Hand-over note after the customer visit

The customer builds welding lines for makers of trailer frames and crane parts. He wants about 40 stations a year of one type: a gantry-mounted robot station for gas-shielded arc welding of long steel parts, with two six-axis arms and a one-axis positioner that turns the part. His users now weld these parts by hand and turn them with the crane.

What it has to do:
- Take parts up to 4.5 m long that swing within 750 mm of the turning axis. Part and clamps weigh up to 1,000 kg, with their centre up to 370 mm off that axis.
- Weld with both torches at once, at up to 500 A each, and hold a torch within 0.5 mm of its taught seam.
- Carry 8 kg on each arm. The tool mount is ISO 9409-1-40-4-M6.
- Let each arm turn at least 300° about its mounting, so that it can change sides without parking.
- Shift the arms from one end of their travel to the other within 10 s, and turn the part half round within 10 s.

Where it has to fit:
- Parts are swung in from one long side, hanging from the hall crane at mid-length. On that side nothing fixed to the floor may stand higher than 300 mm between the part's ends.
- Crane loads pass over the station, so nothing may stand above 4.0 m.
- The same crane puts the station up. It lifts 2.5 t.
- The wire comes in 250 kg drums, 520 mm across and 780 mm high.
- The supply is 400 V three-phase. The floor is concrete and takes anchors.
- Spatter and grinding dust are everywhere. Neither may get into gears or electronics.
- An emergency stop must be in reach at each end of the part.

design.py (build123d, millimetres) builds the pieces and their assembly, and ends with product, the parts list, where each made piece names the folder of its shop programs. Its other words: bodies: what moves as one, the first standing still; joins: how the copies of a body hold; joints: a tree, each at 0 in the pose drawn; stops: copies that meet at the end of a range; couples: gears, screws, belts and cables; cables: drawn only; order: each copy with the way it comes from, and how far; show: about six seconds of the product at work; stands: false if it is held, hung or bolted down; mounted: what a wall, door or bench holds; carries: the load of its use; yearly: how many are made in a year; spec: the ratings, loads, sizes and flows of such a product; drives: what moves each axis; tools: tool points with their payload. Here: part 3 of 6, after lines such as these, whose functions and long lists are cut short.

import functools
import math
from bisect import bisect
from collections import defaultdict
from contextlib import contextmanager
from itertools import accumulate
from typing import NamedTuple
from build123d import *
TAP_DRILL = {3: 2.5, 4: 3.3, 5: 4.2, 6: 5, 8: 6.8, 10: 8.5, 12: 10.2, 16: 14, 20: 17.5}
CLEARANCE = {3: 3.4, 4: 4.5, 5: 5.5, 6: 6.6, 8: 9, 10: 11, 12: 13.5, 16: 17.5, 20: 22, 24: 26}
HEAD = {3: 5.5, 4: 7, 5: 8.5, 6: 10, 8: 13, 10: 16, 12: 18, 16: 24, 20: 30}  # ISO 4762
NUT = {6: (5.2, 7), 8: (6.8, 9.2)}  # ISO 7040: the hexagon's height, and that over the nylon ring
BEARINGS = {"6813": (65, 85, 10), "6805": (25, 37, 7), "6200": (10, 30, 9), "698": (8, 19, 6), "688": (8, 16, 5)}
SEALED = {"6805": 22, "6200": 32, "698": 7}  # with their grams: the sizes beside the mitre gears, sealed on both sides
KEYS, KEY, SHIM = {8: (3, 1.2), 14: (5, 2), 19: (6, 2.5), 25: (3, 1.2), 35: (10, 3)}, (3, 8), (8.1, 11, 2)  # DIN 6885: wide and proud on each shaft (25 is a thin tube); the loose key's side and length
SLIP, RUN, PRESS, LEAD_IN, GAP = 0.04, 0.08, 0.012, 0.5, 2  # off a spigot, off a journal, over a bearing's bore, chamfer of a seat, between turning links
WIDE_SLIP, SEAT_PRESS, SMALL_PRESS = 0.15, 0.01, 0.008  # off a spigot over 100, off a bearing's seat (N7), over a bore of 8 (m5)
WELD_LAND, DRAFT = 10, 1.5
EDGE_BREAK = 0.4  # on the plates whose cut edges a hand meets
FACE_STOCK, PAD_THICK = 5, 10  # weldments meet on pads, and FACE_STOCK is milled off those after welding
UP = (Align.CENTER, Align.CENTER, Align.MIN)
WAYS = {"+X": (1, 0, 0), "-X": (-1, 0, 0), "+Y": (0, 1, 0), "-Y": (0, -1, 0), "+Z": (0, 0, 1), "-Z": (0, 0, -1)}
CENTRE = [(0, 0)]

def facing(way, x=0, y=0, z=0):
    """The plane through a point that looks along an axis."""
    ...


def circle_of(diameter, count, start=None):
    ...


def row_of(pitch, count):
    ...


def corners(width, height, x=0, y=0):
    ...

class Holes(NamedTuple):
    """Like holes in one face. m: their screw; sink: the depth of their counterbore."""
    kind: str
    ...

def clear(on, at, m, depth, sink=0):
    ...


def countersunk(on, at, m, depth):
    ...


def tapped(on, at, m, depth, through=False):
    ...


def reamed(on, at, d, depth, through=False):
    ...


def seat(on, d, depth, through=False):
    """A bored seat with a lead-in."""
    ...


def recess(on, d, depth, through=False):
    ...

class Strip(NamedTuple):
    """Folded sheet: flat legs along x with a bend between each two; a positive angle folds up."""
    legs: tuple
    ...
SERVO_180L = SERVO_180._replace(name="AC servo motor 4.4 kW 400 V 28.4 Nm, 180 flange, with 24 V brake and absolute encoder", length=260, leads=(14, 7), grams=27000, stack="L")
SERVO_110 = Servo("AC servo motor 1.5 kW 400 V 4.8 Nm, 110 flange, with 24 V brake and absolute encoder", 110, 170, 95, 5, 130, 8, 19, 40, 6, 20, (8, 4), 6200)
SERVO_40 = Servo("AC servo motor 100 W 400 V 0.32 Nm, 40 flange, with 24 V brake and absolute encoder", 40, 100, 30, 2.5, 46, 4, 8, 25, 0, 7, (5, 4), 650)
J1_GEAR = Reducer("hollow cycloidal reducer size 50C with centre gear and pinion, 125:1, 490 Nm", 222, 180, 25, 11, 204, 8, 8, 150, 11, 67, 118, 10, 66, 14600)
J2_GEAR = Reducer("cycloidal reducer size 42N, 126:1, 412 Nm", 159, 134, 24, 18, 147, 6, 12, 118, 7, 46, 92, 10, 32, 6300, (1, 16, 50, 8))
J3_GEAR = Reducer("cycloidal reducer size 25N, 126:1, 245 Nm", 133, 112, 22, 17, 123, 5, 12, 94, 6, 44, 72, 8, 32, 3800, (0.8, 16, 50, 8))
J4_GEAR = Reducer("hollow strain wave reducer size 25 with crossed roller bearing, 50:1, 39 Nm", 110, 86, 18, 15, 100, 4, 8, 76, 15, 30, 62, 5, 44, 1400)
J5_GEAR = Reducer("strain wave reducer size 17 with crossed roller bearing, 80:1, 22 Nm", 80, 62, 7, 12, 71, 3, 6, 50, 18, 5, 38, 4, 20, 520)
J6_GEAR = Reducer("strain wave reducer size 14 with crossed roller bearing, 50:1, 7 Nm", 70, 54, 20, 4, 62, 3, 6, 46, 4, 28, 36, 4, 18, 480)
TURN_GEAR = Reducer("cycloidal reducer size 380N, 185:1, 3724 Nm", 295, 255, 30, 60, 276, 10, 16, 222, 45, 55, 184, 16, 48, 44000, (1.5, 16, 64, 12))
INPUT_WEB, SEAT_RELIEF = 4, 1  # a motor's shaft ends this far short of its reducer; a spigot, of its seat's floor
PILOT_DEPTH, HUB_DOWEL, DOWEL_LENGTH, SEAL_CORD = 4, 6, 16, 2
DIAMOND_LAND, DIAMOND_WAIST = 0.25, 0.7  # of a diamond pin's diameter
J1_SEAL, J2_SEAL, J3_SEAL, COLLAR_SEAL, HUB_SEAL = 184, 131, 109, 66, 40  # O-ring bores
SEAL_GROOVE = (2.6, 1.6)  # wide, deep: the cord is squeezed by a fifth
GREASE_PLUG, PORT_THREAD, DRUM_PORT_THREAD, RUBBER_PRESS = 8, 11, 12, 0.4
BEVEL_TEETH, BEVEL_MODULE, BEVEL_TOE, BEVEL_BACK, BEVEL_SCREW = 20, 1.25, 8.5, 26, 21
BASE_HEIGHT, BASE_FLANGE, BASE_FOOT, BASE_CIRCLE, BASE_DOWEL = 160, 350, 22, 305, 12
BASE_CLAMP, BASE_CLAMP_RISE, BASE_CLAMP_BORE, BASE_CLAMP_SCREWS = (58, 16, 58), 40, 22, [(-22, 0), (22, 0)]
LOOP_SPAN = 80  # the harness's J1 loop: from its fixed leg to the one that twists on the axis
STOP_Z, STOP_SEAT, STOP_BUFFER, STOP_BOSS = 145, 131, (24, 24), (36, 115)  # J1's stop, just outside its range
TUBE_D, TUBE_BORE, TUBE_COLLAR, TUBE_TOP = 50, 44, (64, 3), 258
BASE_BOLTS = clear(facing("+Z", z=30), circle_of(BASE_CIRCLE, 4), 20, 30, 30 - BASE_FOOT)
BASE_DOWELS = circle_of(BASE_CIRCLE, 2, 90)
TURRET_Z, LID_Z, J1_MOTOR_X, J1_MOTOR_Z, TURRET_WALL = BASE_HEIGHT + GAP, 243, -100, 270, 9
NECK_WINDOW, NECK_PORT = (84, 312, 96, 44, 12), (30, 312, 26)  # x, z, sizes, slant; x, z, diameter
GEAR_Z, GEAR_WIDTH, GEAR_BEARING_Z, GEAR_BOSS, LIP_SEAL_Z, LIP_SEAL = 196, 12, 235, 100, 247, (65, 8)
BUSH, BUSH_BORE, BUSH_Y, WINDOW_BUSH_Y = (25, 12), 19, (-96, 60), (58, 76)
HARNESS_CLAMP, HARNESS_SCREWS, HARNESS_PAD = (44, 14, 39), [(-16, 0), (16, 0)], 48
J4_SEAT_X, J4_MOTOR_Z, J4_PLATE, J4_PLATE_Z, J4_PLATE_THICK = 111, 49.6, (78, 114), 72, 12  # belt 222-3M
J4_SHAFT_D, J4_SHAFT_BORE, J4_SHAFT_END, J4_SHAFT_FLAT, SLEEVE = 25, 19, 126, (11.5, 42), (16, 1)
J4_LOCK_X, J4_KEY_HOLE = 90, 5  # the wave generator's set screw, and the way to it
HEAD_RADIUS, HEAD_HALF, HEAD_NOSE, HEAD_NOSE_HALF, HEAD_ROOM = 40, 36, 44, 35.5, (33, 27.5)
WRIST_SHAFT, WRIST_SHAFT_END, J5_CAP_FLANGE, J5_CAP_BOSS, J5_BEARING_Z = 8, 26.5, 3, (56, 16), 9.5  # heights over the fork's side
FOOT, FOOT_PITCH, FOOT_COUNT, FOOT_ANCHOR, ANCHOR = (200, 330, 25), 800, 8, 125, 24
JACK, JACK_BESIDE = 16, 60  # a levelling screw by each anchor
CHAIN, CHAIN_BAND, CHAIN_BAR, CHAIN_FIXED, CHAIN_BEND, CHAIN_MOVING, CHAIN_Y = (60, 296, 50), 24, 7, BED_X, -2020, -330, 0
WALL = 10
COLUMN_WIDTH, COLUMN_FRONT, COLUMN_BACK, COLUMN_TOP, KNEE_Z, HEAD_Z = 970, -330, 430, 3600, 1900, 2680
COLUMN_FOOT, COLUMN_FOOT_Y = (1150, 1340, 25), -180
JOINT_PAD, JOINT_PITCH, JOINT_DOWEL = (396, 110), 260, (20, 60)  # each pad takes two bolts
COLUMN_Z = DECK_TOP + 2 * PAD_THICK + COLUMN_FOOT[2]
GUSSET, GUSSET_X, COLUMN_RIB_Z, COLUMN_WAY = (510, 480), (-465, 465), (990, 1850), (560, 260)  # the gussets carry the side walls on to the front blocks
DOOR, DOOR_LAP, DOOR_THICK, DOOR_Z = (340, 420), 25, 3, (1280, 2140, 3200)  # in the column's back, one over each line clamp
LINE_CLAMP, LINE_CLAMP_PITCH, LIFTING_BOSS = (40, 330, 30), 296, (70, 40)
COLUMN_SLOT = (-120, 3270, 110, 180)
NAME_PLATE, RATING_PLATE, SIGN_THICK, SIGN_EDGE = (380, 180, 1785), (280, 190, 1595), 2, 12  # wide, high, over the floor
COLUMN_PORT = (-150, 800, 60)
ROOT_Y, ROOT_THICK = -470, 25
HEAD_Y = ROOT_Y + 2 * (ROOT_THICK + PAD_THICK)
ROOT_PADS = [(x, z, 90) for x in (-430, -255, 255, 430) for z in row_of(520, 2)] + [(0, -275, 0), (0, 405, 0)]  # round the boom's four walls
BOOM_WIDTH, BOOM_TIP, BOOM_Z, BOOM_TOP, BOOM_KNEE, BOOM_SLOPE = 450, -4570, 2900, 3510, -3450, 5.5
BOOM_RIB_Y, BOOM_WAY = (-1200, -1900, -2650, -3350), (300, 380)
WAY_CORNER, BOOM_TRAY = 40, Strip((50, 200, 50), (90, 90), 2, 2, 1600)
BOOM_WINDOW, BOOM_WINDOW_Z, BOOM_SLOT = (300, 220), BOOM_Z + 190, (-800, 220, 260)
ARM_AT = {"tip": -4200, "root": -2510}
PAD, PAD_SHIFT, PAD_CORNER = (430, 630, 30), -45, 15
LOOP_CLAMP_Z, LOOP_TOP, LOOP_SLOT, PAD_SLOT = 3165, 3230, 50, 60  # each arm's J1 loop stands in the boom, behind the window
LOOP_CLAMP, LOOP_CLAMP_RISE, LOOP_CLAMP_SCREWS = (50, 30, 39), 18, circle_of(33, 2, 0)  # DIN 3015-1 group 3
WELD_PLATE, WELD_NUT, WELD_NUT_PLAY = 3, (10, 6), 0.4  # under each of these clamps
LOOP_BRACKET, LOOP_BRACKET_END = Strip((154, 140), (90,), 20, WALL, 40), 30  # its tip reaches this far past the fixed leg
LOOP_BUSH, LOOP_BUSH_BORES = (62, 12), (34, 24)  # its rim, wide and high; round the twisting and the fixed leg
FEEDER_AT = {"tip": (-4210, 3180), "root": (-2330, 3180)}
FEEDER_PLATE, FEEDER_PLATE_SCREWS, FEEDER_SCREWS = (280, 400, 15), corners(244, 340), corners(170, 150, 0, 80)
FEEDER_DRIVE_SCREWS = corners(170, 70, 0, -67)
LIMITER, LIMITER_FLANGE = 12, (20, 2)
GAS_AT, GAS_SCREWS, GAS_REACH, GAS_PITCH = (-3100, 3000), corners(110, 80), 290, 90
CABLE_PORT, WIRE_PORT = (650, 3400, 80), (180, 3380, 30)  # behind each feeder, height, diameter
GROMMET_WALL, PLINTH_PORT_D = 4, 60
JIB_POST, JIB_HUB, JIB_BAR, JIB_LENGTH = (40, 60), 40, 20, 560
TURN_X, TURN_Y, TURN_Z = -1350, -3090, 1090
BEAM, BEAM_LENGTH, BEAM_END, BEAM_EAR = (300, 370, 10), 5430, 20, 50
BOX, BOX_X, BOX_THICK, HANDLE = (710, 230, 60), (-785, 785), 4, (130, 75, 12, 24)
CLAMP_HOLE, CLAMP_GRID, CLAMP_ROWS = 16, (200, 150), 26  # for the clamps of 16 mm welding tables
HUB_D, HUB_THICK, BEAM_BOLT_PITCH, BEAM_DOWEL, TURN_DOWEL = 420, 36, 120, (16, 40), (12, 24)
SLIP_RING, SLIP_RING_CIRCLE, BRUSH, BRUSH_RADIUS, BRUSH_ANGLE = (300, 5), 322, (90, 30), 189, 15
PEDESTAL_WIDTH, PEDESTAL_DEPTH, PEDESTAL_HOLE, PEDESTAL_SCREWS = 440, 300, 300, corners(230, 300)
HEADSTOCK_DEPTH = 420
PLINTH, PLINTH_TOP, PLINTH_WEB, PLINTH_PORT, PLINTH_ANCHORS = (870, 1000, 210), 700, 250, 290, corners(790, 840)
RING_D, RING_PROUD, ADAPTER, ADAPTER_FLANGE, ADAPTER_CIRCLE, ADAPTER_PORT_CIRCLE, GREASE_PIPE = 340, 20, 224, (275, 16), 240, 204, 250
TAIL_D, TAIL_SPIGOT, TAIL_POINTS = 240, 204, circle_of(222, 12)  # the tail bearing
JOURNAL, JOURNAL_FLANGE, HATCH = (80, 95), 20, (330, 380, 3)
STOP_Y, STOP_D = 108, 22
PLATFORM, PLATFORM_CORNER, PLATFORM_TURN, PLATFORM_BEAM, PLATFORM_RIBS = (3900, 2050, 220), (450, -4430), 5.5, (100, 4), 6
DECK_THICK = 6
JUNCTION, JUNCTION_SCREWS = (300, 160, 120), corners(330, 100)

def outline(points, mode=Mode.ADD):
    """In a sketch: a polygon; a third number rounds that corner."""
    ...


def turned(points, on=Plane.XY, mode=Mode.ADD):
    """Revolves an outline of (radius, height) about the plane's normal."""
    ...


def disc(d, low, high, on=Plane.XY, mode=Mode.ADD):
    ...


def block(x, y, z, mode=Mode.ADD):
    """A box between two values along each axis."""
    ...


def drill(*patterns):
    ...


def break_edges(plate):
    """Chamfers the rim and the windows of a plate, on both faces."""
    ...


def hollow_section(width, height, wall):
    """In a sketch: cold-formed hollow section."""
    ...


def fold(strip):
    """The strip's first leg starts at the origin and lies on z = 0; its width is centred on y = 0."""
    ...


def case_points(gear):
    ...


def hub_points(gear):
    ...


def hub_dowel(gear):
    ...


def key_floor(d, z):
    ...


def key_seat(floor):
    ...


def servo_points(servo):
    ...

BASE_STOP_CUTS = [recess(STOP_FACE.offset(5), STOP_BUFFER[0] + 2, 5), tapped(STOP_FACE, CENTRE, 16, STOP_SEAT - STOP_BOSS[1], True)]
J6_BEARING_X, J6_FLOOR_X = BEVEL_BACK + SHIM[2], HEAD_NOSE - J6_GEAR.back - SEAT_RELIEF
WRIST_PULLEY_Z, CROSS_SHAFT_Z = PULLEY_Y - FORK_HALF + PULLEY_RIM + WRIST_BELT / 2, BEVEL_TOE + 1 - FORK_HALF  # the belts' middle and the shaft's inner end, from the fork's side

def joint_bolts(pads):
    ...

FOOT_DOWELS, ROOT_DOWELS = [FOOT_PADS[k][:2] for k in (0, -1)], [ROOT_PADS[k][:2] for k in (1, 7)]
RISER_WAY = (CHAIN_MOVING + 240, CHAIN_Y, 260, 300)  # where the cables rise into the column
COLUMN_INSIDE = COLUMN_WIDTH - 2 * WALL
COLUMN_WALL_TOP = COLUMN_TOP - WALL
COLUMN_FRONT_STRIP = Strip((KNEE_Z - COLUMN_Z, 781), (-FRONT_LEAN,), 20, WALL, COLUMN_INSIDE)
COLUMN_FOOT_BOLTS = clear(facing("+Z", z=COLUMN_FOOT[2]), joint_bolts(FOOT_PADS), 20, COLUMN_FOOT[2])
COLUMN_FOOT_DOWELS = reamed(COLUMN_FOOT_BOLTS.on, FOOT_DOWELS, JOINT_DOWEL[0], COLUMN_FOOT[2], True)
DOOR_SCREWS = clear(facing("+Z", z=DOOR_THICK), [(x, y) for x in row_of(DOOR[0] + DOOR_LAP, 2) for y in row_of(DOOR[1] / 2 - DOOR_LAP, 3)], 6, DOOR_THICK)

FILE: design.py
DOOR_THREADS = tapped(facing("+Z", z=WALL), [(x, z - COLUMN_Z + y) for z in DOOR_Z for x, y in DOOR_SCREWS.at], 6, WALL, True)
SIGN_SCREWS = {sign: clear(facing("+Z", z=SIGN_THICK), corners(sign[0] - 2 * SIGN_EDGE, sign[1] - 2 * SIGN_EDGE), 5, SIGN_THICK) for sign in (NAME_PLATE, RATING_PLATE)}
SIGN_THREADS = tapped(facing("-Z"), [(sign[2] - COLUMN_Z + v, u) for sign, holes in SIGN_SCREWS.items() for u, v in holes.at], 5, WALL, True)


def make_column_foot():
    with BuildPart() as foot:
        with BuildSketch():
            RectangleRounded(*COLUMN_FOOT[:2], 20)
            with Locations((RISER_WAY[0], RISER_WAY[1] - COLUMN_FOOT_Y)):
                RectangleRounded(*RISER_WAY[2:], 40, mode=Mode.SUBTRACT)
        extrude(amount=COLUMN_FOOT[2])
        break_edges(foot)
        drill(COLUMN_FOOT_BOLTS, COLUMN_FOOT_DOWELS)
    return foot.part


def make_column_side():
    """Drawn as seen along x. The low port passes the track motor's leads; the welding wires go in by the slot."""
    with BuildPart() as side:
        with BuildSketch():
            outline([(COLUMN_FRONT - WELD_LAND, COLUMN_Z), (COLUMN_BACK, COLUMN_Z), (COLUMN_BACK, COLUMN_WALL_TOP), (HEAD_Y, COLUMN_WALL_TOP), (HEAD_Y, HEAD_Z), (HEAD_Y - 22, HEAD_Z), (COLUMN_FRONT - WELD_LAND, KNEE_Z)])
            with Locations(COLUMN_SLOT[:2]):
                RectangleRounded(*COLUMN_SLOT[2:], 30, mode=Mode.SUBTRACT)
            with Locations(COLUMN_PORT[:2]):
                Circle(COLUMN_PORT[2] / 2, mode=Mode.SUBTRACT)
        extrude(amount=WALL)
        break_edges(side)
    return side.part


def make_column_front():
    with BuildPart() as front:
        fold(COLUMN_FRONT_STRIP)
        drill(SIGN_THREADS)
    return front.part


def make_column_back():
    with BuildPart() as back:
        with BuildSketch():
            Rectangle(COLUMN_INSIDE, COLUMN_WALL_TOP - COLUMN_Z, align=(Align.CENTER, Align.MIN))
            with Locations(*[(0, z - COLUMN_Z) for z in DOOR_Z]):
                RectangleRounded(*DOOR, WAY_CORNER, mode=Mode.SUBTRACT)
        extrude(amount=WALL)
        drill(DOOR_THREADS)
    return back.part


def make_column_door():
    with BuildPart() as door:
        with BuildSketch():
            RectangleRounded(DOOR[0] + 2 * DOOR_LAP, DOOR[1] + 2 * DOOR_LAP, DOOR_LAP)
        extrude(amount=DOOR_THICK)
        break_edges(door)
        drill(DOOR_SCREWS)
    return door.part


COLUMN_REAR = COLUMN_BACK - WELD_LAND - WALL  # the back wall's inside
COLUMN_RIB_THREADS = tapped(facing("+Z", *RISER_WAY[:2], WALL), circle_of(LINE_CLAMP_PITCH, 2, 90), 8, WALL, True)
SHELF_THREADS = tapped(facing("+Z", 0, CHAIN_Y, WALL), circle_of(LINE_CLAMP_PITCH, 2, 0), 8, WALL, True)


def diaphragm(width, height, way, shift=0, *holes):
    """A stiffening plate with a cable way at the origin; its corners are sniped for the long seams."""
    with BuildPart() as plate:
        with BuildSketch():
            with Locations((0, shift)):
                Rectangle(width, height)
            chamfer(vertices(), 25)
            RectangleRounded(*way, WAY_CORNER, mode=Mode.SUBTRACT)
        extrude(amount=WALL)
        drill(*holes)
    return plate.part


def make_column_diaphragm():
    return diaphragm(COLUMN_INSIDE, COLUMN_REAR - COLUMN_FRONT - WALL, COLUMN_WAY, (COLUMN_REAR + COLUMN_FRONT + WALL) / 2, COLUMN_RIB_THREADS)


def make_head_shelf():
    """Carries the boom's top or bottom plate on through the column."""
    return diaphragm(COLUMN_INSIDE, COLUMN_REAR - HEAD_Y, (COLUMN_WAY[1], COLUMN_WAY[1]), (COLUMN_REAR + HEAD_Y) / 2, SHELF_THREADS)


def make_head_web():
    """Carries a side of the boom on through the column."""
    return diaphragm(BOOM_TOP - BOOM_Z - 2 * WALL, COLUMN_REAR - HEAD_Y, BOOM_WAY, (COLUMN_REAR + HEAD_Y) / 2)


LIFTING_THREAD = tapped(facing("+Z", z=LIFTING_BOSS[1]), CENTRE, 20, LIFTING_BOSS[1], True)


def make_lifting_boss():
    """Takes an eyebolt DIN 580 M20 while the station is put up."""
    with BuildPart() as boss:
        Box(LIFTING_BOSS[0], *LIFTING_BOSS, align=UP)
        drill(LIFTING_THREAD)
    return boss.part


def make_column_top():
    with BuildPart() as top:
        Box(COLUMN_WIDTH, COLUMN_BACK - HEAD_Y, WALL, align=UP)
        break_edges(top)
    return top.part


def make_column_gusset():
    with BuildPart() as gusset:
        with BuildSketch():
            outline([(20, 0), (GUSSET[0], 0), (GUSSET[0], 40), (40, GUSSET[1]), (0, GUSSET[1]), (0, 20)])
        extrude(amount=2 * WALL)
        break_edges(gusset)
    return gusset.part


HEAD_MID = (COLUMN_TOP + HEAD_Z) / 2
ROOT_FACE = facing("+Z", z=ROOT_THICK)
ROOT_THREADS = tapped(ROOT_FACE, joint_bolts(ROOT_PADS), 20, ROOT_THICK, True)
ROOT_HOLES = clear(ROOT_FACE, joint_bolts(ROOT_PADS), 20, ROOT_THICK)
ROOT_DOWEL_HOLES = reamed(ROOT_FACE, ROOT_DOWELS, JOINT_DOWEL[0], ROOT_THICK, True)


def root_plate(holes):
    with BuildPart() as plate:
        with BuildSketch():
            Rectangle(COLUMN_WIDTH, COLUMN_TOP - HEAD_Z)
            with Locations((0, (BOOM_Z + BOOM_TOP) / 2 - HEAD_MID)):
                RectangleRounded(*BOOM_WAY, WAY_CORNER, mode=Mode.SUBTRACT)
        extrude(amount=ROOT_THICK)
        break_edges(plate)
        drill(holes, ROOT_DOWEL_HOLES)
    return plate.part


def make_column_head():
    return root_plate(ROOT_THREADS)


def sign_plate(sign):
    with BuildPart() as plate:
        with BuildSketch():
            RectangleRounded(*sign[:2], 6)
        extrude(amount=SIGN_THICK)
        drill(SIGN_SCREWS[sign])
    return plate.part


def make_name_plate():
    return sign_plate(NAME_PLATE)


def make_rating_plate():
    return sign_plate(RATING_PLATE)


# ================================================================ boom
BOOM_LENGTH, BOOM_INSIDE = ROOT_Y - BOOM_TIP, BOOM_WIDTH - 2 * WELD_LAND - 2 * WALL
BOOM_SIDE_X = -BOOM_WIDTH / 2 + WELD_LAND  # the left wall's outer face
BOOM_BEND = 20
BOOM_TRAY_Z = (BOOM_Z + BOOM_TOP - BOOM_WAY[1]) / 2
BOOM_TOP_STRIP = Strip((ROOT_Y - BOOM_KNEE, round((BOOM_KNEE - BOOM_TIP) / math.cos(math.radians(BOOM_SLOPE)))), (-BOOM_SLOPE,), BOOM_BEND, WALL, BOOM_WIDTH)
SIDE_FACE = facing("-Z")


def boom_roof(y, outside=False):
    """The height of the top plate's underside, or of its outside."""
    knee = BOOM_KNEE - (BOOM_BEND + WALL * outside) * math.tan(math.radians(BOOM_SLOPE / 2))
    return BOOM_TOP - WALL * (not outside) - max(knee - y, 0) * math.tan(math.radians(BOOM_SLOPE))


def on_side(y, z, points):
    return [(y + u, -z - v) for u, v in points]


BOOM_SIDE_THREADS = tapped(SIDE_FACE, [p for y, z in FEEDER_AT.values() for p in on_side(y, z, FEEDER_PLATE_SCREWS)] + on_side(*GAS_AT, GAS_SCREWS), 8, WALL, True)


def make_boom_flange():
    return root_plate(ROOT_HOLES)


def boom_side_outline():
    """Drawn as seen along x."""
    tip, knee = BOOM_TIP + WELD_LAND, BOOM_KNEE - BOOM_BEND * math.tan(math.radians(BOOM_SLOPE / 2))
    outline([(tip, BOOM_Z + WALL), (ROOT_Y, BOOM_Z + WALL), (ROOT_Y, boom_roof(ROOT_Y)), (knee, boom_roof(knee), BOOM_BEND), (tip, boom_roof(tip))])


def make_boom_left_side():
    with BuildPart() as side:
        with BuildSketch():
            boom_side_outline()
            for behind, z, d in (CABLE_PORT, WIRE_PORT):
                with Locations(*[(y + behind, z) for y, _ in FEEDER_AT.values()]):
                    Circle(d / 2, mode=Mode.SUBTRACT)
        extrude(amount=WALL)
        break_edges(side)
        drill(BOOM_SIDE_THREADS)
    return side.part


def make_boom_right_side():
    with BuildPart() as side:
        with BuildSketch():
            boom_side_outline()
            with Locations(*[(y, BOOM_WINDOW_Z) for y in ARM_AT.values()]):
                RectangleRounded(*BOOM_WINDOW, 15, mode=Mode.SUBTRACT)
        extrude(amount=WALL)
        break_edges(side)
    return side.part


def loop_slot(y, width=LOOP_SLOT, mode=Mode.SUBTRACT):
    """In a sketch: the way of a J1 loop's two legs; its middle is at y."""
    with Locations((0, y)):
        SlotCenterToCenter(LOOP_SPAN, width, rotation=90, mode=mode)


def make_boom_bottom():
    with BuildPart() as bottom:
        with BuildSketch():
            with Locations((0, BOOM_TIP)):
                Rectangle(BOOM_WIDTH, BOOM_LENGTH, align=(Align.CENTER, Align.MIN))
            with Locations((0, BOOM_SLOT[0])):
                RectangleRounded(*BOOM_SLOT[1:], 40, mode=Mode.SUBTRACT)
            for y in ARM_AT.values():
                loop_slot(y - LOOP_SPAN / 2)
        extrude(amount=WALL)
        break_edges(bottom)
    return bottom.part


def make_boom_top():
    with BuildPart() as top:
        fold(BOOM_TOP_STRIP)
        chamfer(top.edges().filter_by(lambda edge: abs(edge.length - WALL) > 0.1 and (abs(edge.center().Y) > 1 or edge.center().X > BOOM_LENGTH - WALL)), EDGE_BREAK)
    return top.part


def make_boom_diaphragm():
    return diaphragm(BOOM_INSIDE, boom_roof(ROOT_Y) - BOOM_Z - WALL, BOOM_WAY)


BOOM_TRAY_Y, BOOM_TRAY_RIM = [BOOM_RIB_Y[1] - WALL / 2 + y for y in row_of(BOOM_TRAY.width, 2)], BOOM_TRAY.radius + BOOM_TRAY.thick


def boom_tray_slot():
    """From the middle of the tray's floor."""
    with BuildSketch(mode=Mode.PRIVATE) as slot:
        loop_slot(BOOM_TRAY_Y[0] - ARM_AT["root"] + LOOP_SPAN / 2, mode=Mode.ADD)
    return slot.sketch


def make_boom_tray():
    """Lies in the diaphragms' ways, and keeps the lines off their edges. The slot of the outer length passes the root arm's J1 loop."""
    with BuildPart() as tray:
        fold(BOOM_TRAY)
        with BuildSketch(Plane((BOOM_TRAY.legs[0] + BOOM_TRAY_RIM, 0, BOOM_TRAY.legs[1] / 2 + BOOM_TRAY_RIM), WAYS["+Z"], WAYS["-X"])):
            add(boom_tray_slot())
        extrude(amount=BOOM_TRAY.thick, mode=Mode.SUBTRACT)
    return tray.part


LOOP_BRACKET_Y = LOOP_BRACKET.legs[1] + LOOP_BRACKET.radius + LOOP_BRACKET.thick - LOOP_BRACKET_END - LOOP_SPAN  # its root, from the arm's axis


def make_loop_bracket():
    """Stands on the boom's left wall, and holds both legs of a J1 loop; its clamps face the window."""
    with BuildPart() as bracket:
        fold(LOOP_BRACKET)
    return bracket.part


def make_boom_end():
    with BuildPart() as end:
        Box(BOOM_INSIDE, boom_roof(BOOM_TIP + WELD_LAND) - BOOM_Z - WALL, WALL, align=(Align.CENTER, Align.MIN, Align.MIN))
    return end.part


PAD_FACE = facing("+Z", z=PAD[2])
PAD_SPOTFACE = recess(PAD_FACE.offset(FACE_STOCK), BASE_FLANGE + 10, FACE_STOCK)
PAD_CUTS = [tapped(PAD_FACE, BASE_BOLTS.at, 20, PAD[2], True), reamed(PAD_FACE, BASE_DOWELS, BASE_DOWEL, 14)]


def make_arm_pad():
    with BuildPart() as pad:
        with Locations((0, -PAD_SHIFT)):
            Box(*PAD[:2], PAD[2] + FACE_STOCK, align=UP)
        fillet(pad.edges().filter_by(Axis.Z), PAD_CORNER)
        with BuildSketch():
            loop_slot(LOOP_SPAN / 2, PAD_SLOT, Mode.ADD)
        extrude(amount=PAD[2] + FACE_STOCK, mode=Mode.SUBTRACT)
        drill(PAD_SPOTFACE, *PAD_CUTS)
    return pad.part


FEEDER_PLATE_FIXING = Holes("drilled", facing("+Z", z=FEEDER_PLATE[2]), FEEDER_PLATE_SCREWS, LIMITER, FEEDER_PLATE[2], m=8)
FEEDER_THREADS = tapped(facing("+Z", z=FEEDER_PLATE[2]), FEEDER_SCREWS + FEEDER_DRIVE_SCREWS, 6, FEEDER_PLATE[2], True)


def make_feeder_plate():
    """Insulates the live feeder from the boom."""
    with BuildPart() as plate:
        with BuildSketch():
            RectangleRounded(*FEEDER_PLATE[:2], 10)
        extrude(amount=FEEDER_PLATE[2])
        drill(FEEDER_PLATE_FIXING, FEEDER_THREADS)
    return plate.part


JIB_POST_THREAD = tapped(facing("+Z", z=JIB_POST[1]), CENTRE, 12, 23)
JIB_BORE = clear(facing("+Z", z=JIB_HUB), CENTRE, 12, JIB_HUB)
JIB_EYE = clear(facing("+Z", JIB_LENGTH, 0, JIB_BAR / 2), CENTRE, 8, JIB_BAR)

def jib_post(slope):
    side, height = JIB_POST
    rise = side / 2 * math.tan(math.radians(slope))
    with BuildPart() as post:
        with BuildSketch(Plane.YZ):
            outline([(-side / 2, -rise), (side / 2, rise), (side / 2, height), (-side / 2, height)])
        extrude(amount=side / 2, both=True)
        drill(JIB_POST_THREAD)
    return post.part


def make_root_jib_post():
    return jib_post(0)


def make_tip_jib_post():
    return jib_post(BOOM_SLOPE)


def make_jib_hub():
    """Its screw clamps the jib at the angle that it is swung to."""
    with BuildPart() as hub:
        Box(JIB_POST[0], JIB_POST[0], JIB_HUB, align=UP)
        drill(JIB_BORE)
    return hub.part


def make_jib():
    with BuildPart() as jib:
        with BuildSketch(Plane.YZ.offset(JIB_POST[0] / 2)):
            Rectangle(JIB_BAR, JIB_BAR)
        extrude(amount=JIB_LENGTH)
        drill(JIB_EYE)
    return jib.part


# ================================================================ positioner
BEAM_END_SIZE, BEAM_END_FACE = (BEAM[0] + 2 * BEAM_EAR, BEAM[1] + WELD_LAND), facing("+Z", z=BEAM_END)
BEAM_SCREWS = clear(facing("-Z"), corners(BEAM[0] + BEAM_EAR, BEAM_BOLT_PITCH), 16, BEAM_END)
BEAM_END_CUTS = [BEAM_SCREWS, reamed(BEAM_SCREWS.on, circle_of(BEAM[0] + BEAM_EAR, 2, 0), BEAM_DOWEL[0], BEAM_END, True)]
HUB_FACE, HUB_BACK = facing("+Z", z=HUB_THICK), facing("-Z")
HUB_SCREWS = clear(HUB_FACE, hub_points(TURN_GEAR), TURN_GEAR.hub_m, HUB_THICK - PILOT_DEPTH, 17)
HUB_FACE_CUTS = [tapped(HUB_FACE, BEAM_SCREWS.at, 16, 24), reamed(HUB_FACE, BEAM_END_CUTS[1].at, BEAM_DOWEL[0], BEAM_DOWEL[1] - BEAM_END)]
HUB_BACK_CUTS = [seat(HUB_BACK, TURN_GEAR.hub, PILOT_DEPTH), reamed(HUB_BACK.offset(-PILOT_DEPTH), hub_dowel(TURN_GEAR), TURN_DOWEL[0], TURN_DOWEL[1] / 2),
                 tapped(HUB_BACK, circle_of(SLIP_RING_CIRCLE, 6), 6, 14)]
SLIP_RING_SCREWS = countersunk(facing("+Z", z=SLIP_RING[1]), circle_of(SLIP_RING_CIRCLE, 6), 6, SLIP_RING[1])
BEAM_HOLES = reamed(facing("+Z", z=BEAM[1] / 2), [(x, y) for y in row_of(CLAMP_GRID[1], 2) for x in row_of(CLAMP_GRID[0], CLAMP_ROWS)], CLAMP_HOLE, BEAM[2], True)
BOX_STRIP = Strip((BOX[2] - 2 * BOX_THICK, BOX[1] - 4 * BOX_THICK, BOX[2] - 2 * BOX_THICK), (90, 90), BOX_THICK, BOX_THICK, BOX[0])


def make_fixture_beam():
    """The work's clamps plug into its holes, which stay bare to take the welding current."""
    with BuildPart() as beam:
        with BuildSketch(Plane.YZ):
            hollow_section(*BEAM)
        extrude(amount=BEAM_LENGTH / 2, both=True)
        drill(BEAM_HOLES)
    return beam.part


def make_beam_end():
    """Its screws and dowels stand beside the beam; with them out, the beam lifts from between the faceplates."""
    with BuildPart() as end:
        Box(*BEAM_END_SIZE, BEAM_END, align=UP)
        break_edges(end)
        drill(*BEAM_END_CUTS)
    return end.part


def make_faceplate():
    with BuildPart() as faceplate:
        disc(HUB_D, 0, HUB_THICK)
        drill(HUB_SCREWS, *HUB_FACE_CUTS, *HUB_BACK_CUTS)
    return faceplate.part


def make_slip_ring():
    """The earth brushes' track on the back of the headstock's faceplate."""
    with BuildPart() as track:
        disc(HUB_D, 0, SLIP_RING[1])
        Hole(SLIP_RING[0] / 2)
        break_edges(track)
        drill(SLIP_RING_SCREWS)
    return track.part


JOURNAL_THREADS = tapped(facing("-Z"), hub_points(TURN_GEAR), TURN_GEAR.hub_m, JOURNAL_FLANGE, True)


def journal_outline():
    r, flange, top, c = (JOURNAL[0] - SLIP) / 2, (TURN_GEAR.hub - WIDE_SLIP) / 2, JOURNAL_FLANGE + JOURNAL[1], LEAD_IN
    return [(0, 0), (flange - c, 0), (flange, c), (flange, JOURNAL_FLANGE - 1), (flange - 1, JOURNAL_FLANGE), (r + 1.5, JOURNAL_FLANGE), (r, JOURNAL_FLANGE + 1.5), (r, top - 3), (r - 1, top), (0, top)]


def make_tail_journal():
    with BuildPart() as journal:
        turned(journal_outline())
        drill(JOURNAL_THREADS)
    return journal.part


def make_fixture_box():
    with BuildPart() as box:
        fold(BOX_STRIP)
    return box.part


def make_box_end():
    with BuildPart() as end:
        with BuildSketch():
            outline([(0, 0), (BOX[2], 0, 2 * BOX_THICK), (BOX[2], BOX[1], 2 * BOX_THICK), (0, BOX[1])])
        extrude(amount=BOX_THICK)
    return end.part


def make_handle():
    width, height, rod, bend = HANDLE
    with BuildPart() as handle:
        with BuildLine(Plane.XZ) as path:
            FilletPolyline((-width / 2, 0), (-width / 2, height), (width / 2, height), (width / 2, 0), radius=bend)
        with BuildSketch(Plane.XY):
            with Locations((-width / 2, 0)):
                Circle(rod / 2)
        sweep(path=path.line)
    return handle.part


PEDESTAL_RISE = TURN_Z - PLINTH[2]
PEDESTAL_THREADS = tapped(facing("+Z", z=WALL), PEDESTAL_SCREWS, 8, WALL, True)
WRAP_THICK = 6
WRAP_STRIP = Strip((PEDESTAL_RISE, PEDESTAL_RISE), (180,), PEDESTAL_WIDTH / 2 - WELD_LAND - WRAP_THICK, WRAP_THICK, PEDESTAL_DEPTH - 2 * WALL)
HEADSTOCK_STRIP = WRAP_STRIP._replace(width=HEADSTOCK_DEPTH - 2 * WALL)
PLINTH_SOLE = FOOT[2]
PLINTH_HOLES = clear(facing("+Z", z=PLINTH_SOLE), PLINTH_ANCHORS, ANCHOR, PLINTH_SOLE)
PLINTH_JACKS = tapped(PLINTH_HOLES.on, [(x, y - math.copysign(JACK_BESIDE, y)) for x, y in PLINTH_ANCHORS], JACK, PLINTH_SOLE, True)
PLINTH_WEB_HEIGHT = PLINTH[2] - PLINTH_SOLE - 2 * WALL
PLINTH_WEB_THREADS = tapped(facing("+Z", z=WALL), [(u, v + PLINTH_WEB_HEIGHT / 2) for u, v in JUNCTION_SCREWS], 6, WALL, True)


def make_pedestal_wall():
    r = PEDESTAL_WIDTH / 2
    with BuildPart() as wall:
        with BuildSketch():
            Rectangle(2 * r, PEDESTAL_RISE, align=(Align.CENTER, Align.MAX))
            Circle(r)
            Circle(PEDESTAL_HOLE / 2, mode=Mode.SUBTRACT)
        extrude(amount=WALL)
        break_edges(wall)
        drill(PEDESTAL_THREADS)
    return wall.part


def make_pedestal_wrap():
    with BuildPart() as wrap:
        fold(WRAP_STRIP)
    return wrap.part


def make_headstock_wrap():
    with BuildPart() as wrap:
        fold(HEADSTOCK_STRIP)
    return wrap.part


RING_FACE = facing("+Z", z=RING_PROUD)
REDUCER_RING_CUTS = [seat(RING_FACE, TURN_GEAR.spigot, RING_PROUD, True), tapped(RING_FACE, case_points(TURN_GEAR), TURN_GEAR.m, RING_PROUD, True)]
BEARING_RING_CUTS = [seat(RING_FACE, TAIL_SPIGOT, RING_PROUD, True), tapped(RING_FACE, TAIL_POINTS, 8, RING_PROUD, True)]


def pedestal_ring(cuts):
    with BuildPart() as ring:
        disc(RING_D, 0, RING_PROUD)
        drill(*cuts)
    return ring.part


def make_reducer_ring():
    return pedestal_ring(REDUCER_RING_CUTS)


def make_bearing_ring():
    return pedestal_ring(BEARING_RING_CUTS)


ADAPTER_LENGTH = SERVO_180L.shaft_length + INPUT_WEB
ADAPTER_FACE = facing("+Z", z=ADAPTER_LENGTH)
ADAPTER_SCREWS = clear(facing("+Z", z=ADAPTER_FLANGE[1]), circle_of(ADAPTER_CIRCLE, 8), 6, ADAPTER_FLANGE[1])
ADAPTER_PORTS = tapped(ADAPTER_FACE, circle_of(ADAPTER_PORT_CIRCLE, 2, 90), GREASE_PLUG, PORT_THREAD)  # filled by the lower one, vented by the upper
ADAPTER_CUTS = [ADAPTER_SCREWS._replace(on=facing("-Z")), Holes("drilled", ADAPTER_FACE, ADAPTER_PORTS.at, TAP_DRILL[GREASE_PLUG], ADAPTER_LENGTH), ADAPTER_PORTS,
                tapped(ADAPTER_FACE, servo_points(SERVO_180L), SERVO_180L.m, 25)]


def adapter_outline():
    (flange, thick), r, spigot, pilot, c, top = ADAPTER_FLANGE, ADAPTER / 2, TURN_GEAR.spigot / 2, SERVO_180L.pilot / 2, LEAD_IN, ADAPTER_LENGTH
    return [(pilot, 0), (spigot, 0), (spigot, c - PILOT_DEPTH), (spigot + c, -PILOT_DEPTH), (flange / 2 - 1, -PILOT_DEPTH), (flange / 2, 1 - PILOT_DEPTH), (flange / 2, thick - 1), (flange / 2 - 1, thick),
            (r, thick), (r, top - 1), (r - 1, top), (pilot + c, top), (pilot, top - c)]


def make_motor_adapter():
    with BuildPart() as adapter:
        turned(adapter_outline())
        drill(*ADAPTER_CUTS)
    return adapter.part


HATCH_SCREWS = clear(facing("+Z", z=HATCH[2]), PEDESTAL_SCREWS, 8, HATCH[2])


def make_pedestal_hatch():
    with BuildPart() as hatch:
        with BuildSketch():
            RectangleRounded(*HATCH[:2], 120)
            with Locations(*[(0, y) for y in row_of(20, 7)]):
                SlotOverall(160, 7, mode=Mode.SUBTRACT)
            with Locations((0, STOP_Y)):
                Circle(STOP_D / 2 + 0.2, mode=Mode.SUBTRACT)
        extrude(amount=HATCH[2])
        break_edges(hatch)
        drill(HATCH_SCREWS)
    return hatch.part


def make_plinth_sole():
    with BuildPart() as sole:
        Box(*PLINTH[:2], PLINTH_SOLE, align=UP)
        break_edges(sole)
        drill(PLINTH_HOLES, PLINTH_JACKS)
    return sole.part


def make_plinth_top():
    with BuildPart() as top:
        Box(PLINTH_TOP, PLINTH[1] - 2 * WALL, 2 * WALL, align=UP)
        break_edges(top)
        Hole(60)
    return top.part


def make_plinth_end():
    with BuildPart() as end:
        with BuildSketch():
            outline([(-PLINTH[0] / 2, 0), (PLINTH[0] / 2, 0), (PLINTH_TOP / 2, PLINTH[2] - PLINTH_SOLE), (-PLINTH_TOP / 2, PLINTH[2] - PLINTH_SOLE)])
        extrude(amount=WALL)
        break_edges(end)
    return end.part


def make_plinth_web():
    with BuildPart() as web:
        with BuildSketch():
            Rectangle(PLINTH[1] - 2 * WALL, PLINTH_WEB_HEIGHT, align=(Align.CENTER, Align.MIN))
            with Locations((PLINTH_PORT, PLINTH_WEB_HEIGHT / 2), (-PLINTH_PORT, PLINTH_WEB_HEIGHT / 2)):
                Circle(PLINTH_PORT_D / 2, mode=Mode.SUBTRACT)
        extrude(amount=WALL)
        drill(PLINTH_WEB_THREADS)
    return web.part


# ================================================================ platform
PLATFORM_SECTION = (PLATFORM_BEAM[0], PLATFORM[2] - DECK_THICK, PLATFORM_BEAM[1])


def make_platform_deck():
    """The warning stripes along its edge are paint."""
    with BuildPart() as deck:
        Box(PLATFORM[0] - 2 * WELD_LAND, PLATFORM[1] - 2 * WELD_LAND, DECK_THICK, align=UP)
        break_edges(deck)
    return deck.part


def platform_beam(length):
    with BuildPart() as beam:
        with BuildSketch(Plane.YZ):
            hollow_section(*PLATFORM_SECTION)
        extrude(amount=length / 2, both=True)
    return beam.part


def make_platform_side():
    return platform_beam(PLATFORM[0] - 2 * DECK_THICK)


def make_platform_rib():
    return platform_beam(PLATFORM[1] - 2 * PLATFORM_BEAM[0])


def make_platform_end():
    with BuildPart() as end:
        Box(PLATFORM[1], PLATFORM_SECTION[1], DECK_THICK, align=UP)
        break_edges(end)
    return end.part


# ================================================================ bought: fasteners, bearings, seals
@functools.cache
def socket_screw(m, length):
    with BuildPart() as screw:
        turned([(0, -length), (m / 2 - 0.4, -length), (m / 2, 0.4 - length), (m / 2, 0), (HEAD[m] / 2, 0), (HEAD[m] / 2, 0.9 * m), (HEAD[m] / 2 - 0.1 * m, m), (0, m)])
        with BuildSketch(Plane.XY.offset(m)):
            RegularPolygon(0.4 * m, 6, major_radius=False)
        extrude(amount=-0.55 * m, mode=Mode.SUBTRACT)
    return screw.part


def countersunk_screw(m, length):
    with BuildPart() as screw:
        turned([(0, -length), (m / 2, -length), (m / 2, -0.62 * m), (1.12 * m, 0), (0, 0)])
        with BuildSketch():
            RegularPolygon(0.3 * m, 6, major_radius=False)
        extrude(amount=-0.4 * m, mode=Mode.SUBTRACT)
    return screw.part


def hexagon(across, low, high):
    with BuildSketch(Plane.XY.offset(low), mode=Mode.PRIVATE) as flats:
        RegularPolygon(across / 2, 6, major_radius=False)
    extrude(flats.sketch, high - low)


def hex_bolt(m, length):
    with BuildPart() as bolt:
        hexagon(1.5 * m, 0, 0.625 * m)
        disc(m, -length, 0)
    return bolt.part


def anchor():
    with BuildPart() as stud:
        disc(44, 0, 4)
        hexagon(1.5 * ANCHOR, 4, 25)
        disc(ANCHOR, -FOOT[2], 33)
    return stud.part


def compression_limiter():
    """Takes a screw's load through the plastic plate."""
    with BuildPart() as sleeve:
        disc(LIMITER - 0.1, -FEEDER_PLATE[2], 0)
        disc(LIMITER_FLANGE[0], 0, LIMITER_FLANGE[1])
        Hole(CLEARANCE[8] / 2)
    return sleeve.part


def grommet(hole):
    r, bore = (hole + RUBBER_PRESS) / 2, hole / 2 - GROMMET_WALL
    with BuildPart() as bush:
        turned([(bore, -WALL), (r, -WALL), (r, 0), (r + 6, 0), (r + 6, GROMMET_WALL, 2), (bore, GROMMET_WALL, 2)])
    return bush.part


def window_bush():
    """Slit rubber; it closes the turret's window round the harness."""
    length, width = (size - 1 for size in NECK_WINDOW[2:4])
    with BuildPart() as bush:
        with BuildSketch():
            SlotOverall(length, width)
            Circle(BUSH_BORE / 2, mode=Mode.SUBTRACT)
        extrude(amount=WINDOW_BUSH_Y[1] - WINDOW_BUSH_Y[0])
    return bush.part


def loop_bush():
    """Slit rubber; it closes a slot round the J1 loop, and stays clear of the leg that twists."""
    with BuildPart() as bush:
        for width, high in (LOOP_BUSH, (LOOP_SLOT + RUBBER_PRESS, -WALL)):
            with BuildSketch():
                loop_slot(-LOOP_SPAN / 2, width, Mode.ADD)
            extrude(amount=high)
        for y, bore in zip((0, -LOOP_SPAN), LOOP_BUSH_BORES):
            with Locations((0, y)):
                Hole(bore / 2)
    return bush.part


HARNESS_FIXING = clear(facing("+Z", z=HARNESS_CLAMP[2]), HARNESS_SCREWS, 4, HARNESS_CLAMP[2])
BASE_CLAMP_FIXING = clear(facing("+Z", z=BASE_CLAMP[2]), BASE_CLAMP_SCREWS, 5, BASE_CLAMP[2])
LOOP_CLAMP_FIXING = clear(facing("+Z", z=LOOP_CLAMP[2]), LOOP_CLAMP_SCREWS, 6, LOOP_CLAMP[2])
WELD_NUT_THREADS = tapped(facing("+Z", z=WELD_NUT[1]), LOOP_CLAMP_SCREWS, 6, WELD_NUT[1] + WELD_PLATE, True)


def harness_clamp(size, bore, height, fixing):
    with BuildPart() as clamp:
        Box(*size, align=UP)
        disc(bore, -size[1], size[1], facing("+Y", z=height), Mode.SUBTRACT)
        drill(fixing)
    return clamp.part


def weld_plate():
    """Its two nuts locate the clamp, which lies on z = 0."""
    with BuildPart() as plate:
        block(row_of(LOOP_CLAMP[0], 2), row_of(LOOP_CLAMP[1], 2), (-WELD_PLATE, 0))
        with Locations(*LOOP_CLAMP_SCREWS):
            Cylinder(WELD_NUT[0] / 2, WELD_NUT[1], align=UP)
        chamfer(plate.edges().group_by(Axis.Z)[-1], LEAD_IN)
        drill(WELD_NUT_THREADS)
    return plate.part


def loop_clamp():
    with BuildPart() as clamp:
        add(harness_clamp(LOOP_CLAMP, BASE_CLAMP_BORE, LOOP_CLAMP_RISE, LOOP_CLAMP_FIXING))
        drill(Holes("seat", facing("-Z"), LOOP_CLAMP_SCREWS, *(size + WELD_NUT_PLAY for size in WELD_NUT)))
    return clamp.part


def stop_bolt():
    (d, length), thread = STOP_BUFFER, BASE_STOP_CUTS[1]
    with BuildPart() as bolt:
        turned([(0, -thread.depth), (thread.m / 2, -thread.depth), (thread.m / 2, 0), (d / 2, 0), (d / 2, length, 2), (0, length)])
        with BuildSketch(Plane.XY.offset(length)):
            RegularPolygon(5, 6, major_radius=False)
        extrude(amount=-8, mode=Mode.SUBTRACT)
    return bolt.part


def parallel_key():
    with BuildPart() as key:
        with BuildSketch():
            SlotOverall(KEY[1], KEY[0] + PRESS, rotation=90)
        extrude(amount=KEY[0])
    return key.part


def grease_pipe():
    """Brings a grease nipple out to the hatch."""
    with BuildPart() as pipe:
        turned([(0, -GREASE_PLUG), (GREASE_PLUG / 2, -GREASE_PLUG), (GREASE_PLUG / 2, 0), (5, 0), (5, GREASE_PIPE), (2.5, GREASE_PIPE + 4), (3.3, GREASE_PIPE + 8), (0, GREASE_PIPE + 10)])
        hexagon(11, GREASE_PIPE - 10, GREASE_PIPE)
        Hole(1.5)
    return pipe.part


def pull_dowel():
    with BuildPart() as dowel:
        add(pin(BEAM_DOWEL[0] + 2 * PRESS, BEAM_DOWEL[1]))
        drill(tapped(facing("-Z"), CENTRE, 8, 12))
    return dowel.part


def nut(m):
    with BuildPart() as body:
        hexagon(HEAD[m], 0, NUT[m][0])
        turned([(0, NUT[m][0]), (0.47 * HEAD[m], NUT[m][0]), (0.4 * HEAD[m], NUT[m][1]), (0, NUT[m][1])])
        Hole(m / 2)
    return body.part


def pin(d, length):
    with BuildPart() as body:
        disc(d, 0, length)
        chamfer(body.edges().filter_by(GeomType.CIRCLE), 0.1 * d)
    return body.part


def diamond_pin(d, length):
    """Its round half (m6) is pressed in; its head bears on two lands at +y and -y, so it clocks a piece that a spigot centres."""
    r, land = (d - SLIP) / 2, DIAMOND_LAND * d / 2
    with BuildPart() as body:
        add(pin(d + PRESS, length))
        with BuildSketch(Plane.XY.offset(length / 2)):
            Circle(d)
            with BuildSketch(mode=Mode.SUBTRACT):
                outline([(DIAMOND_WAIST * d / 2, 0), (land, r), (-land, r), (-DIAMOND_WAIST * d / 2, 0), (-land, -r), (land, -r)])
                Circle(r, mode=Mode.INTERSECT)
        extrude(amount=length / 2, mode=Mode.SUBTRACT)
    return body.part


def set_screw(m, length):
    with BuildPart() as screw:
        turned([(0, -length), (0.38 * m, -length), (m / 2, 0.12 * m - length), (m / 2, 0), (0, 0)])
    return screw.part


def ring(bore, outside, width):
    with BuildPart() as body:
        disc(outside, 0, width)
        Hole(bore / 2)
    return body.part


def bearing_ring(size, inner):
    bore, outside, width = BEARINGS[size]
    race = bore + 0.32 * (outside - bore)
    with BuildPart() as body:
        add(ring(bore, race, width) if inner else ring(race + RUN, outside, width))
        if size == "6813" or size in SEALED:
            play = 0 if inner else RUN
            disc(race + 6 + play, (width - 5 - play) / 2, (width + 5 + play) / 2, mode=Mode.ADD if inner else Mode.SUBTRACT)
            Hole(bore / 2)
    return body.part


def o_ring(bore):
    with BuildPart() as body:
        Torus((bore + SEAL_CORD) / 2, SEAL_CORD / 2)
    return body.part


def lip_seal():
    outside, width, r = LIP_SEAL[0] + RUBBER_PRESS, LIP_SEAL[1], TUBE_D / 2 - RUBBER_PRESS
    with BuildPart() as body:
        turned([(r + 1.5, width), (outside / 2, width), (outside / 2, 0), (outside / 2 - 2, 0), (outside / 2 - 2, width - 2), (r + 3, width - 2), (r + 3, 1), (r + 1, 1), (r, 2.5), (r, 3)])
    return body.part


# ================================================================ bought: servo motors
def keyed(d, low, high, play=0, mode=Mode.ADD):
    """A shaft end with its parallel key (DIN 6885), or the bore for it."""
    wide, proud = KEYS[d]
    disc(d + play, low, high, mode=mode)
    block((0, d / 2 + proud + play), row_of(wide + play, 2), (low + 5 * (not play), high), mode)


def servo_parts(s):
    """Where the stator ends and where the brake ends."""
    return -0.6 * s.length, -0.82 * s.length


def servo_fixing(s):
    """The smallest motor's flange is tapped."""
    face = facing("+Z", z=0) if s is SERVO_40 else facing("-Z", z=-s.side / 10)
    return tapped(face, circle_of(s.circle, 2, 135), s.m, 4, True) if s is SERVO_40 else clear(face, servo_points(s), s.m, s.side / 10)


def servo_plugs(s):
    """The mouths of the power plug and the encoder plug; both look toward the shaft end."""
    stator, brake = servo_parts(s)
    return [(s.side / 2 + s.plug / 2, side * s.side / 6, z) for side, z in ((-1, stator - 1), (1, brake - 1))]


def servo_body(s, low, high):
    with BuildSketch(Plane.XY.offset(low), mode=Mode.PRIVATE) as shape:
        Rectangle(s.side, s.side)
        chamfer(vertices(), s.side - (s.circle - HEAD[s.m] - 2) / math.sqrt(2))
    extrude(shape.sketch, high - low)


def servo_plug(s, k):
    x, y, z = servo_plugs(s)[k]
    block((s.side / 2, s.side / 2 + s.plug), (y - s.side / 8, y + s.side / 8), (z - 0.15 * s.length, z))


def servo_stator(s):
    with BuildPart() as stator:
        with BuildSketch():
            RectangleRounded(s.side, s.side, s.side / 10)
        extrude(amount=-s.side / 10)
        servo_body(s, servo_parts(s)[0], 0)
        turned([(0, 0), ((s.pilot - SLIP) / 2, 0), ((s.pilot - SLIP) / 2, s.boss - LEAD_IN), ((s.pilot - SLIP) / 2 - LEAD_IN, s.boss), (0, s.boss)])
        disc(s.shaft + RUN, -s.length, s.boss, mode=Mode.SUBTRACT)
        disc(s.side / 2 + 1, -0.52 * s.length - 0.05, -0.12 * s.length + 0.05, mode=Mode.SUBTRACT)
        drill(servo_fixing(s))
    return stator.part


def servo_brake(s):
    front, back = servo_parts(s)
    with BuildPart() as brake:
        servo_body(s, back, front)
        servo_plug(s, 0)
        disc(s.shaft + 1, back, front, mode=Mode.SUBTRACT)
        disc(0.6 * s.side + 1, front - 5.3, front, mode=Mode.SUBTRACT)
    return brake.part


def servo_encoder(s):
    front = servo_parts(s)[1]
    with BuildPart() as encoder:
        servo_body(s, -s.length, front)
        chamfer(encoder.edges().group_by(Axis.Z)[0], s.side / 40)
        servo_plug(s, 1)
        disc(0.6 * s.side, 4 - s.length, front, mode=Mode.SUBTRACT)
    return encoder.part


def servo_thread(s):
    return [tapped(facing("+Z", z=s.shaft_length), CENTRE, s.end_m, 2.5 * s.end_m)] if s.end_m else []


def servo_rotor(s):
    """Shaft, magnets, brake disc and code disc."""
    stator, brake = servo_parts(s)
    with BuildPart() as rotor:
        disc(s.shaft, brake - 6, 0)
        keyed(s.shaft, 0, s.shaft_length)
        disc(s.side / 2, -0.52 * s.length, -0.12 * s.length)
        disc(0.6 * s.side, stator - 5, stator - 1)
        disc(s.side / 2, brake - 6, brake - 4)
        drill(*servo_thread(s))
    return rotor.part


# ================================================================ bought: reducers
INPUT_START, INPUT_WALL = 6, 5.5
PINION_LENGTH = J1_MOTOR_Z - GEAR_Z


def case_screws(g):
    return clear(facing("+Z", z=g.thick), case_points(g), g.m, g.thick)


def case_threads(g):
    return [tapped(facing("-Z", z=-g.back), ADAPTER_SCREWS.at, 6, 16)] if g is TURN_GEAR else []


def hub_holes(g):
    """Tapped from the output face, or drilled through where the screws come from the input side."""
    if g is J5_GEAR:
        return clear(facing("+Z", z=g.front), hub_points(g), g.hub_m, g.front + g.hub_back)
    return tapped(facing("+Z", z=g.front), hub_points(g), g.hub_m, 2.2 * g.hub_m + 2)


def seal_place(g):
    """The O-ring's bore, and where its middle lies: in the flange's face, or in a groove round the spigot."""
    return {J1_GEAR: (J1_SEAL, SEAL_GROOVE[1] / 2), J2_GEAR: (J2_SEAL, 5 - g.back), J3_GEAR: (J3_SEAL, 5 - g.back)}.get(g)


def main_bearing(g, play, mode):
    disc(g.hub + (g.spigot - g.hub) / 2 + play, 1 - play / 2, min(g.thick, g.front) - 1 + play / 2, mode=mode)


def reducer_case(g):
    r = (g.spigot - SLIP) / 2
    with BuildPart() as case:
        turned([(0, -g.back), (r - LEAD_IN, -g.back), (r, LEAD_IN - g.back), (r, 0), (g.flange / 2, 0), (g.flange / 2, g.thick), (0, g.thick)])
        if g.front - 8 > g.thick:
            disc(g.spigot, g.thick, g.front - 8)
        Hole((g.hub + RUN) / 2)
        main_bearing(g, RUN, Mode.SUBTRACT)
        if seal_place(g):
            (bore, z), (wide, deep) = seal_place(g), SEAL_GROOVE
            turned(corners(wide, deep, (bore + SEAL_CORD) / 2, z) if g is J1_GEAR else corners(deep, wide, (bore + deep) / 2, z), mode=Mode.SUBTRACT)
        drill(case_screws(g), *case_threads(g))
    return case.part


def reducer_output(g):
    r = (g.hub - SLIP) / 2
    with BuildPart() as output:
        turned([(0, -g.hub_back), (r, -g.hub_back), (r, g.front - LEAD_IN), (r - LEAD_IN, g.front), (0, g.front)])
        main_bearing(g, 0, Mode.ADD)
        if g.spur:
            module, small, large, width = g.spur
            with Locations(Plane.XY.offset(1 - g.back)), PolarLocations(module * (small + large) / 2, 3):
                Cylinder(module * large / 2 - RUN, width, align=UP)
                Cylinder(module * large / 6, g.back - g.hub_back, align=UP)
        if g is TURN_GEAR:
            drill(reamed(facing("+Z", z=g.front), hub_dowel(g), TURN_DOWEL[0], TURN_DOWEL[1] / 2))
        if g is J1_GEAR:
            disc(g.bore + RUN, -g.hub_back, 12, mode=Mode.SUBTRACT)
            disc(g.bore + 8 + RUN, 2 - RUN / 2, 8 + RUN / 2, mode=Mode.SUBTRACT)
        Hole((TUBE_D + 4 if g is J1_GEAR else g.bore + RUN) / 2)
        if g in (J4_GEAR, J5_GEAR, J6_GEAR):
            disc(g.bore + 4 + RUN, -RUN / 2, 3 + RUN / 2, mode=Mode.SUBTRACT)
        if g in (J1_GEAR, J2_GEAR, J3_GEAR, J4_GEAR):
            drill(reamed(facing("+Z", z=g.front), hub_dowel(g), HUB_DOWEL, DOWEL_LENGTH / 2))
        drill(hub_holes(g))
    return output.part


def input_bolt(s, g):
    length = s.shaft_length + INPUT_WEB + g.spur[3] + 2 if g.spur else PINION_LENGTH
    return clear(facing("+Z", z=length), CENTRE, s.end_m, length - s.shaft_length)


def input_gear(s, g):
    """Keyed on the motor's shaft and drawn home by a screw; its teeth lie beyond the shaft's end. It lies as the motor does."""
    bolt, hub = input_bolt(s, g), s.shaft + 2 * INPUT_WALL
    with BuildPart() as gear:
        disc(hub, INPUT_START, s.shaft_length + INPUT_WEB)
        disc(g.spur[0] * g.spur[1] if g.spur else hub, s.shaft_length, s.shaft_length + bolt.depth)
        keyed(s.shaft, INPUT_START, s.shaft_length, SLIP, Mode.SUBTRACT)
        drill(bolt)
    return gear.part


def centre_gear():
    r, hub, bore = -J1_MOTOR_X - SERVO_110.shaft / 2 - INPUT_WALL - 0.3, J1_GEAR.bore / 2, TUBE_D / 2 + 2
    journal, top = (BEARINGS["6813"][0] + PRESS) / 2, GEAR_BEARING_Z + BEARINGS["6813"][2]
    with BuildPart() as gear:
        turned([(bore, TURRET_Z - 12), (hub, TURRET_Z - 12), (hub, TURRET_Z - 8), (hub + 4, TURRET_Z - 8), (hub + 4, TURRET_Z - 2), (hub, TURRET_Z - 2), (hub, GEAR_Z), (r, GEAR_Z), (r, GEAR_Z + GEAR_WIDTH),
                (hub + 2, GEAR_Z + GEAR_WIDTH), (hub + 2, GEAR_BEARING_Z), (journal, GEAR_BEARING_Z), (journal, top - LEAD_IN), (journal - LEAD_IN, top), (bore, top)])
    return gear.part


WAVE_THREAD = tapped(facing("+X", J4_GEAR.bore / 2, 0, J4_LOCK_X - J4_SEAT_X), CENTRE, 3, J4_GEAR.bore / 2 - J4_SHAFT_FLAT[0] + 0.5, True)


J5_INPUT_KEY, J6_INPUT_KEY = key_floor(WRIST_SHAFT, WRIST_PULLEY_Z), key_floor(WRIST_SHAFT, BEVEL_SCREW - HEAD_NOSE)
J5_INPUT = [(WRIST_SHAFT + SMALL_PRESS, -J5_GEAR.hub_back - BEARINGS["688"][2], WRIST_SHAFT_END), (10, -J5_GEAR.hub_back, J5_BEARING_Z)]  # diameter, from, to
J6_INPUT = [(WRIST_SHAFT + SMALL_PRESS, BEVEL_TOE + 1 - HEAD_NOSE, J6_GEAR.front + BEARINGS["688"][2]), (BEARINGS["6200"][0] + SMALL_PRESS, J6_BEARING_X - HEAD_NOSE, J6_GEAR.front),
            (14, J6_BEARING_X + BEARINGS["6200"][2] - HEAD_NOSE, 0)]


def wave_generator(g, low, high, shaft=(), key=None):
    with BuildPart() as wave:
        disc(g.bore, low, high)
        disc(g.bore + 4, 0, 3)
        for step in shaft:
            disc(*step)
        if shaft:
            key_seat(key)
        else:
            end = J4_SHAFT_END - J4_SEAT_X
            with BuildPart(mode=Mode.SUBTRACT):
                disc(J4_SHAFT_D + SLIP, low, end)
                block((J4_SHAFT_FLAT[0] + SLIP, J4_SHAFT_D), (-J4_SHAFT_D, J4_SHAFT_D), (low, end), Mode.SUBTRACT)
            Hole(J4_SHAFT_BORE / 2)
            drill(WAVE_THREAD)
    return wave.part
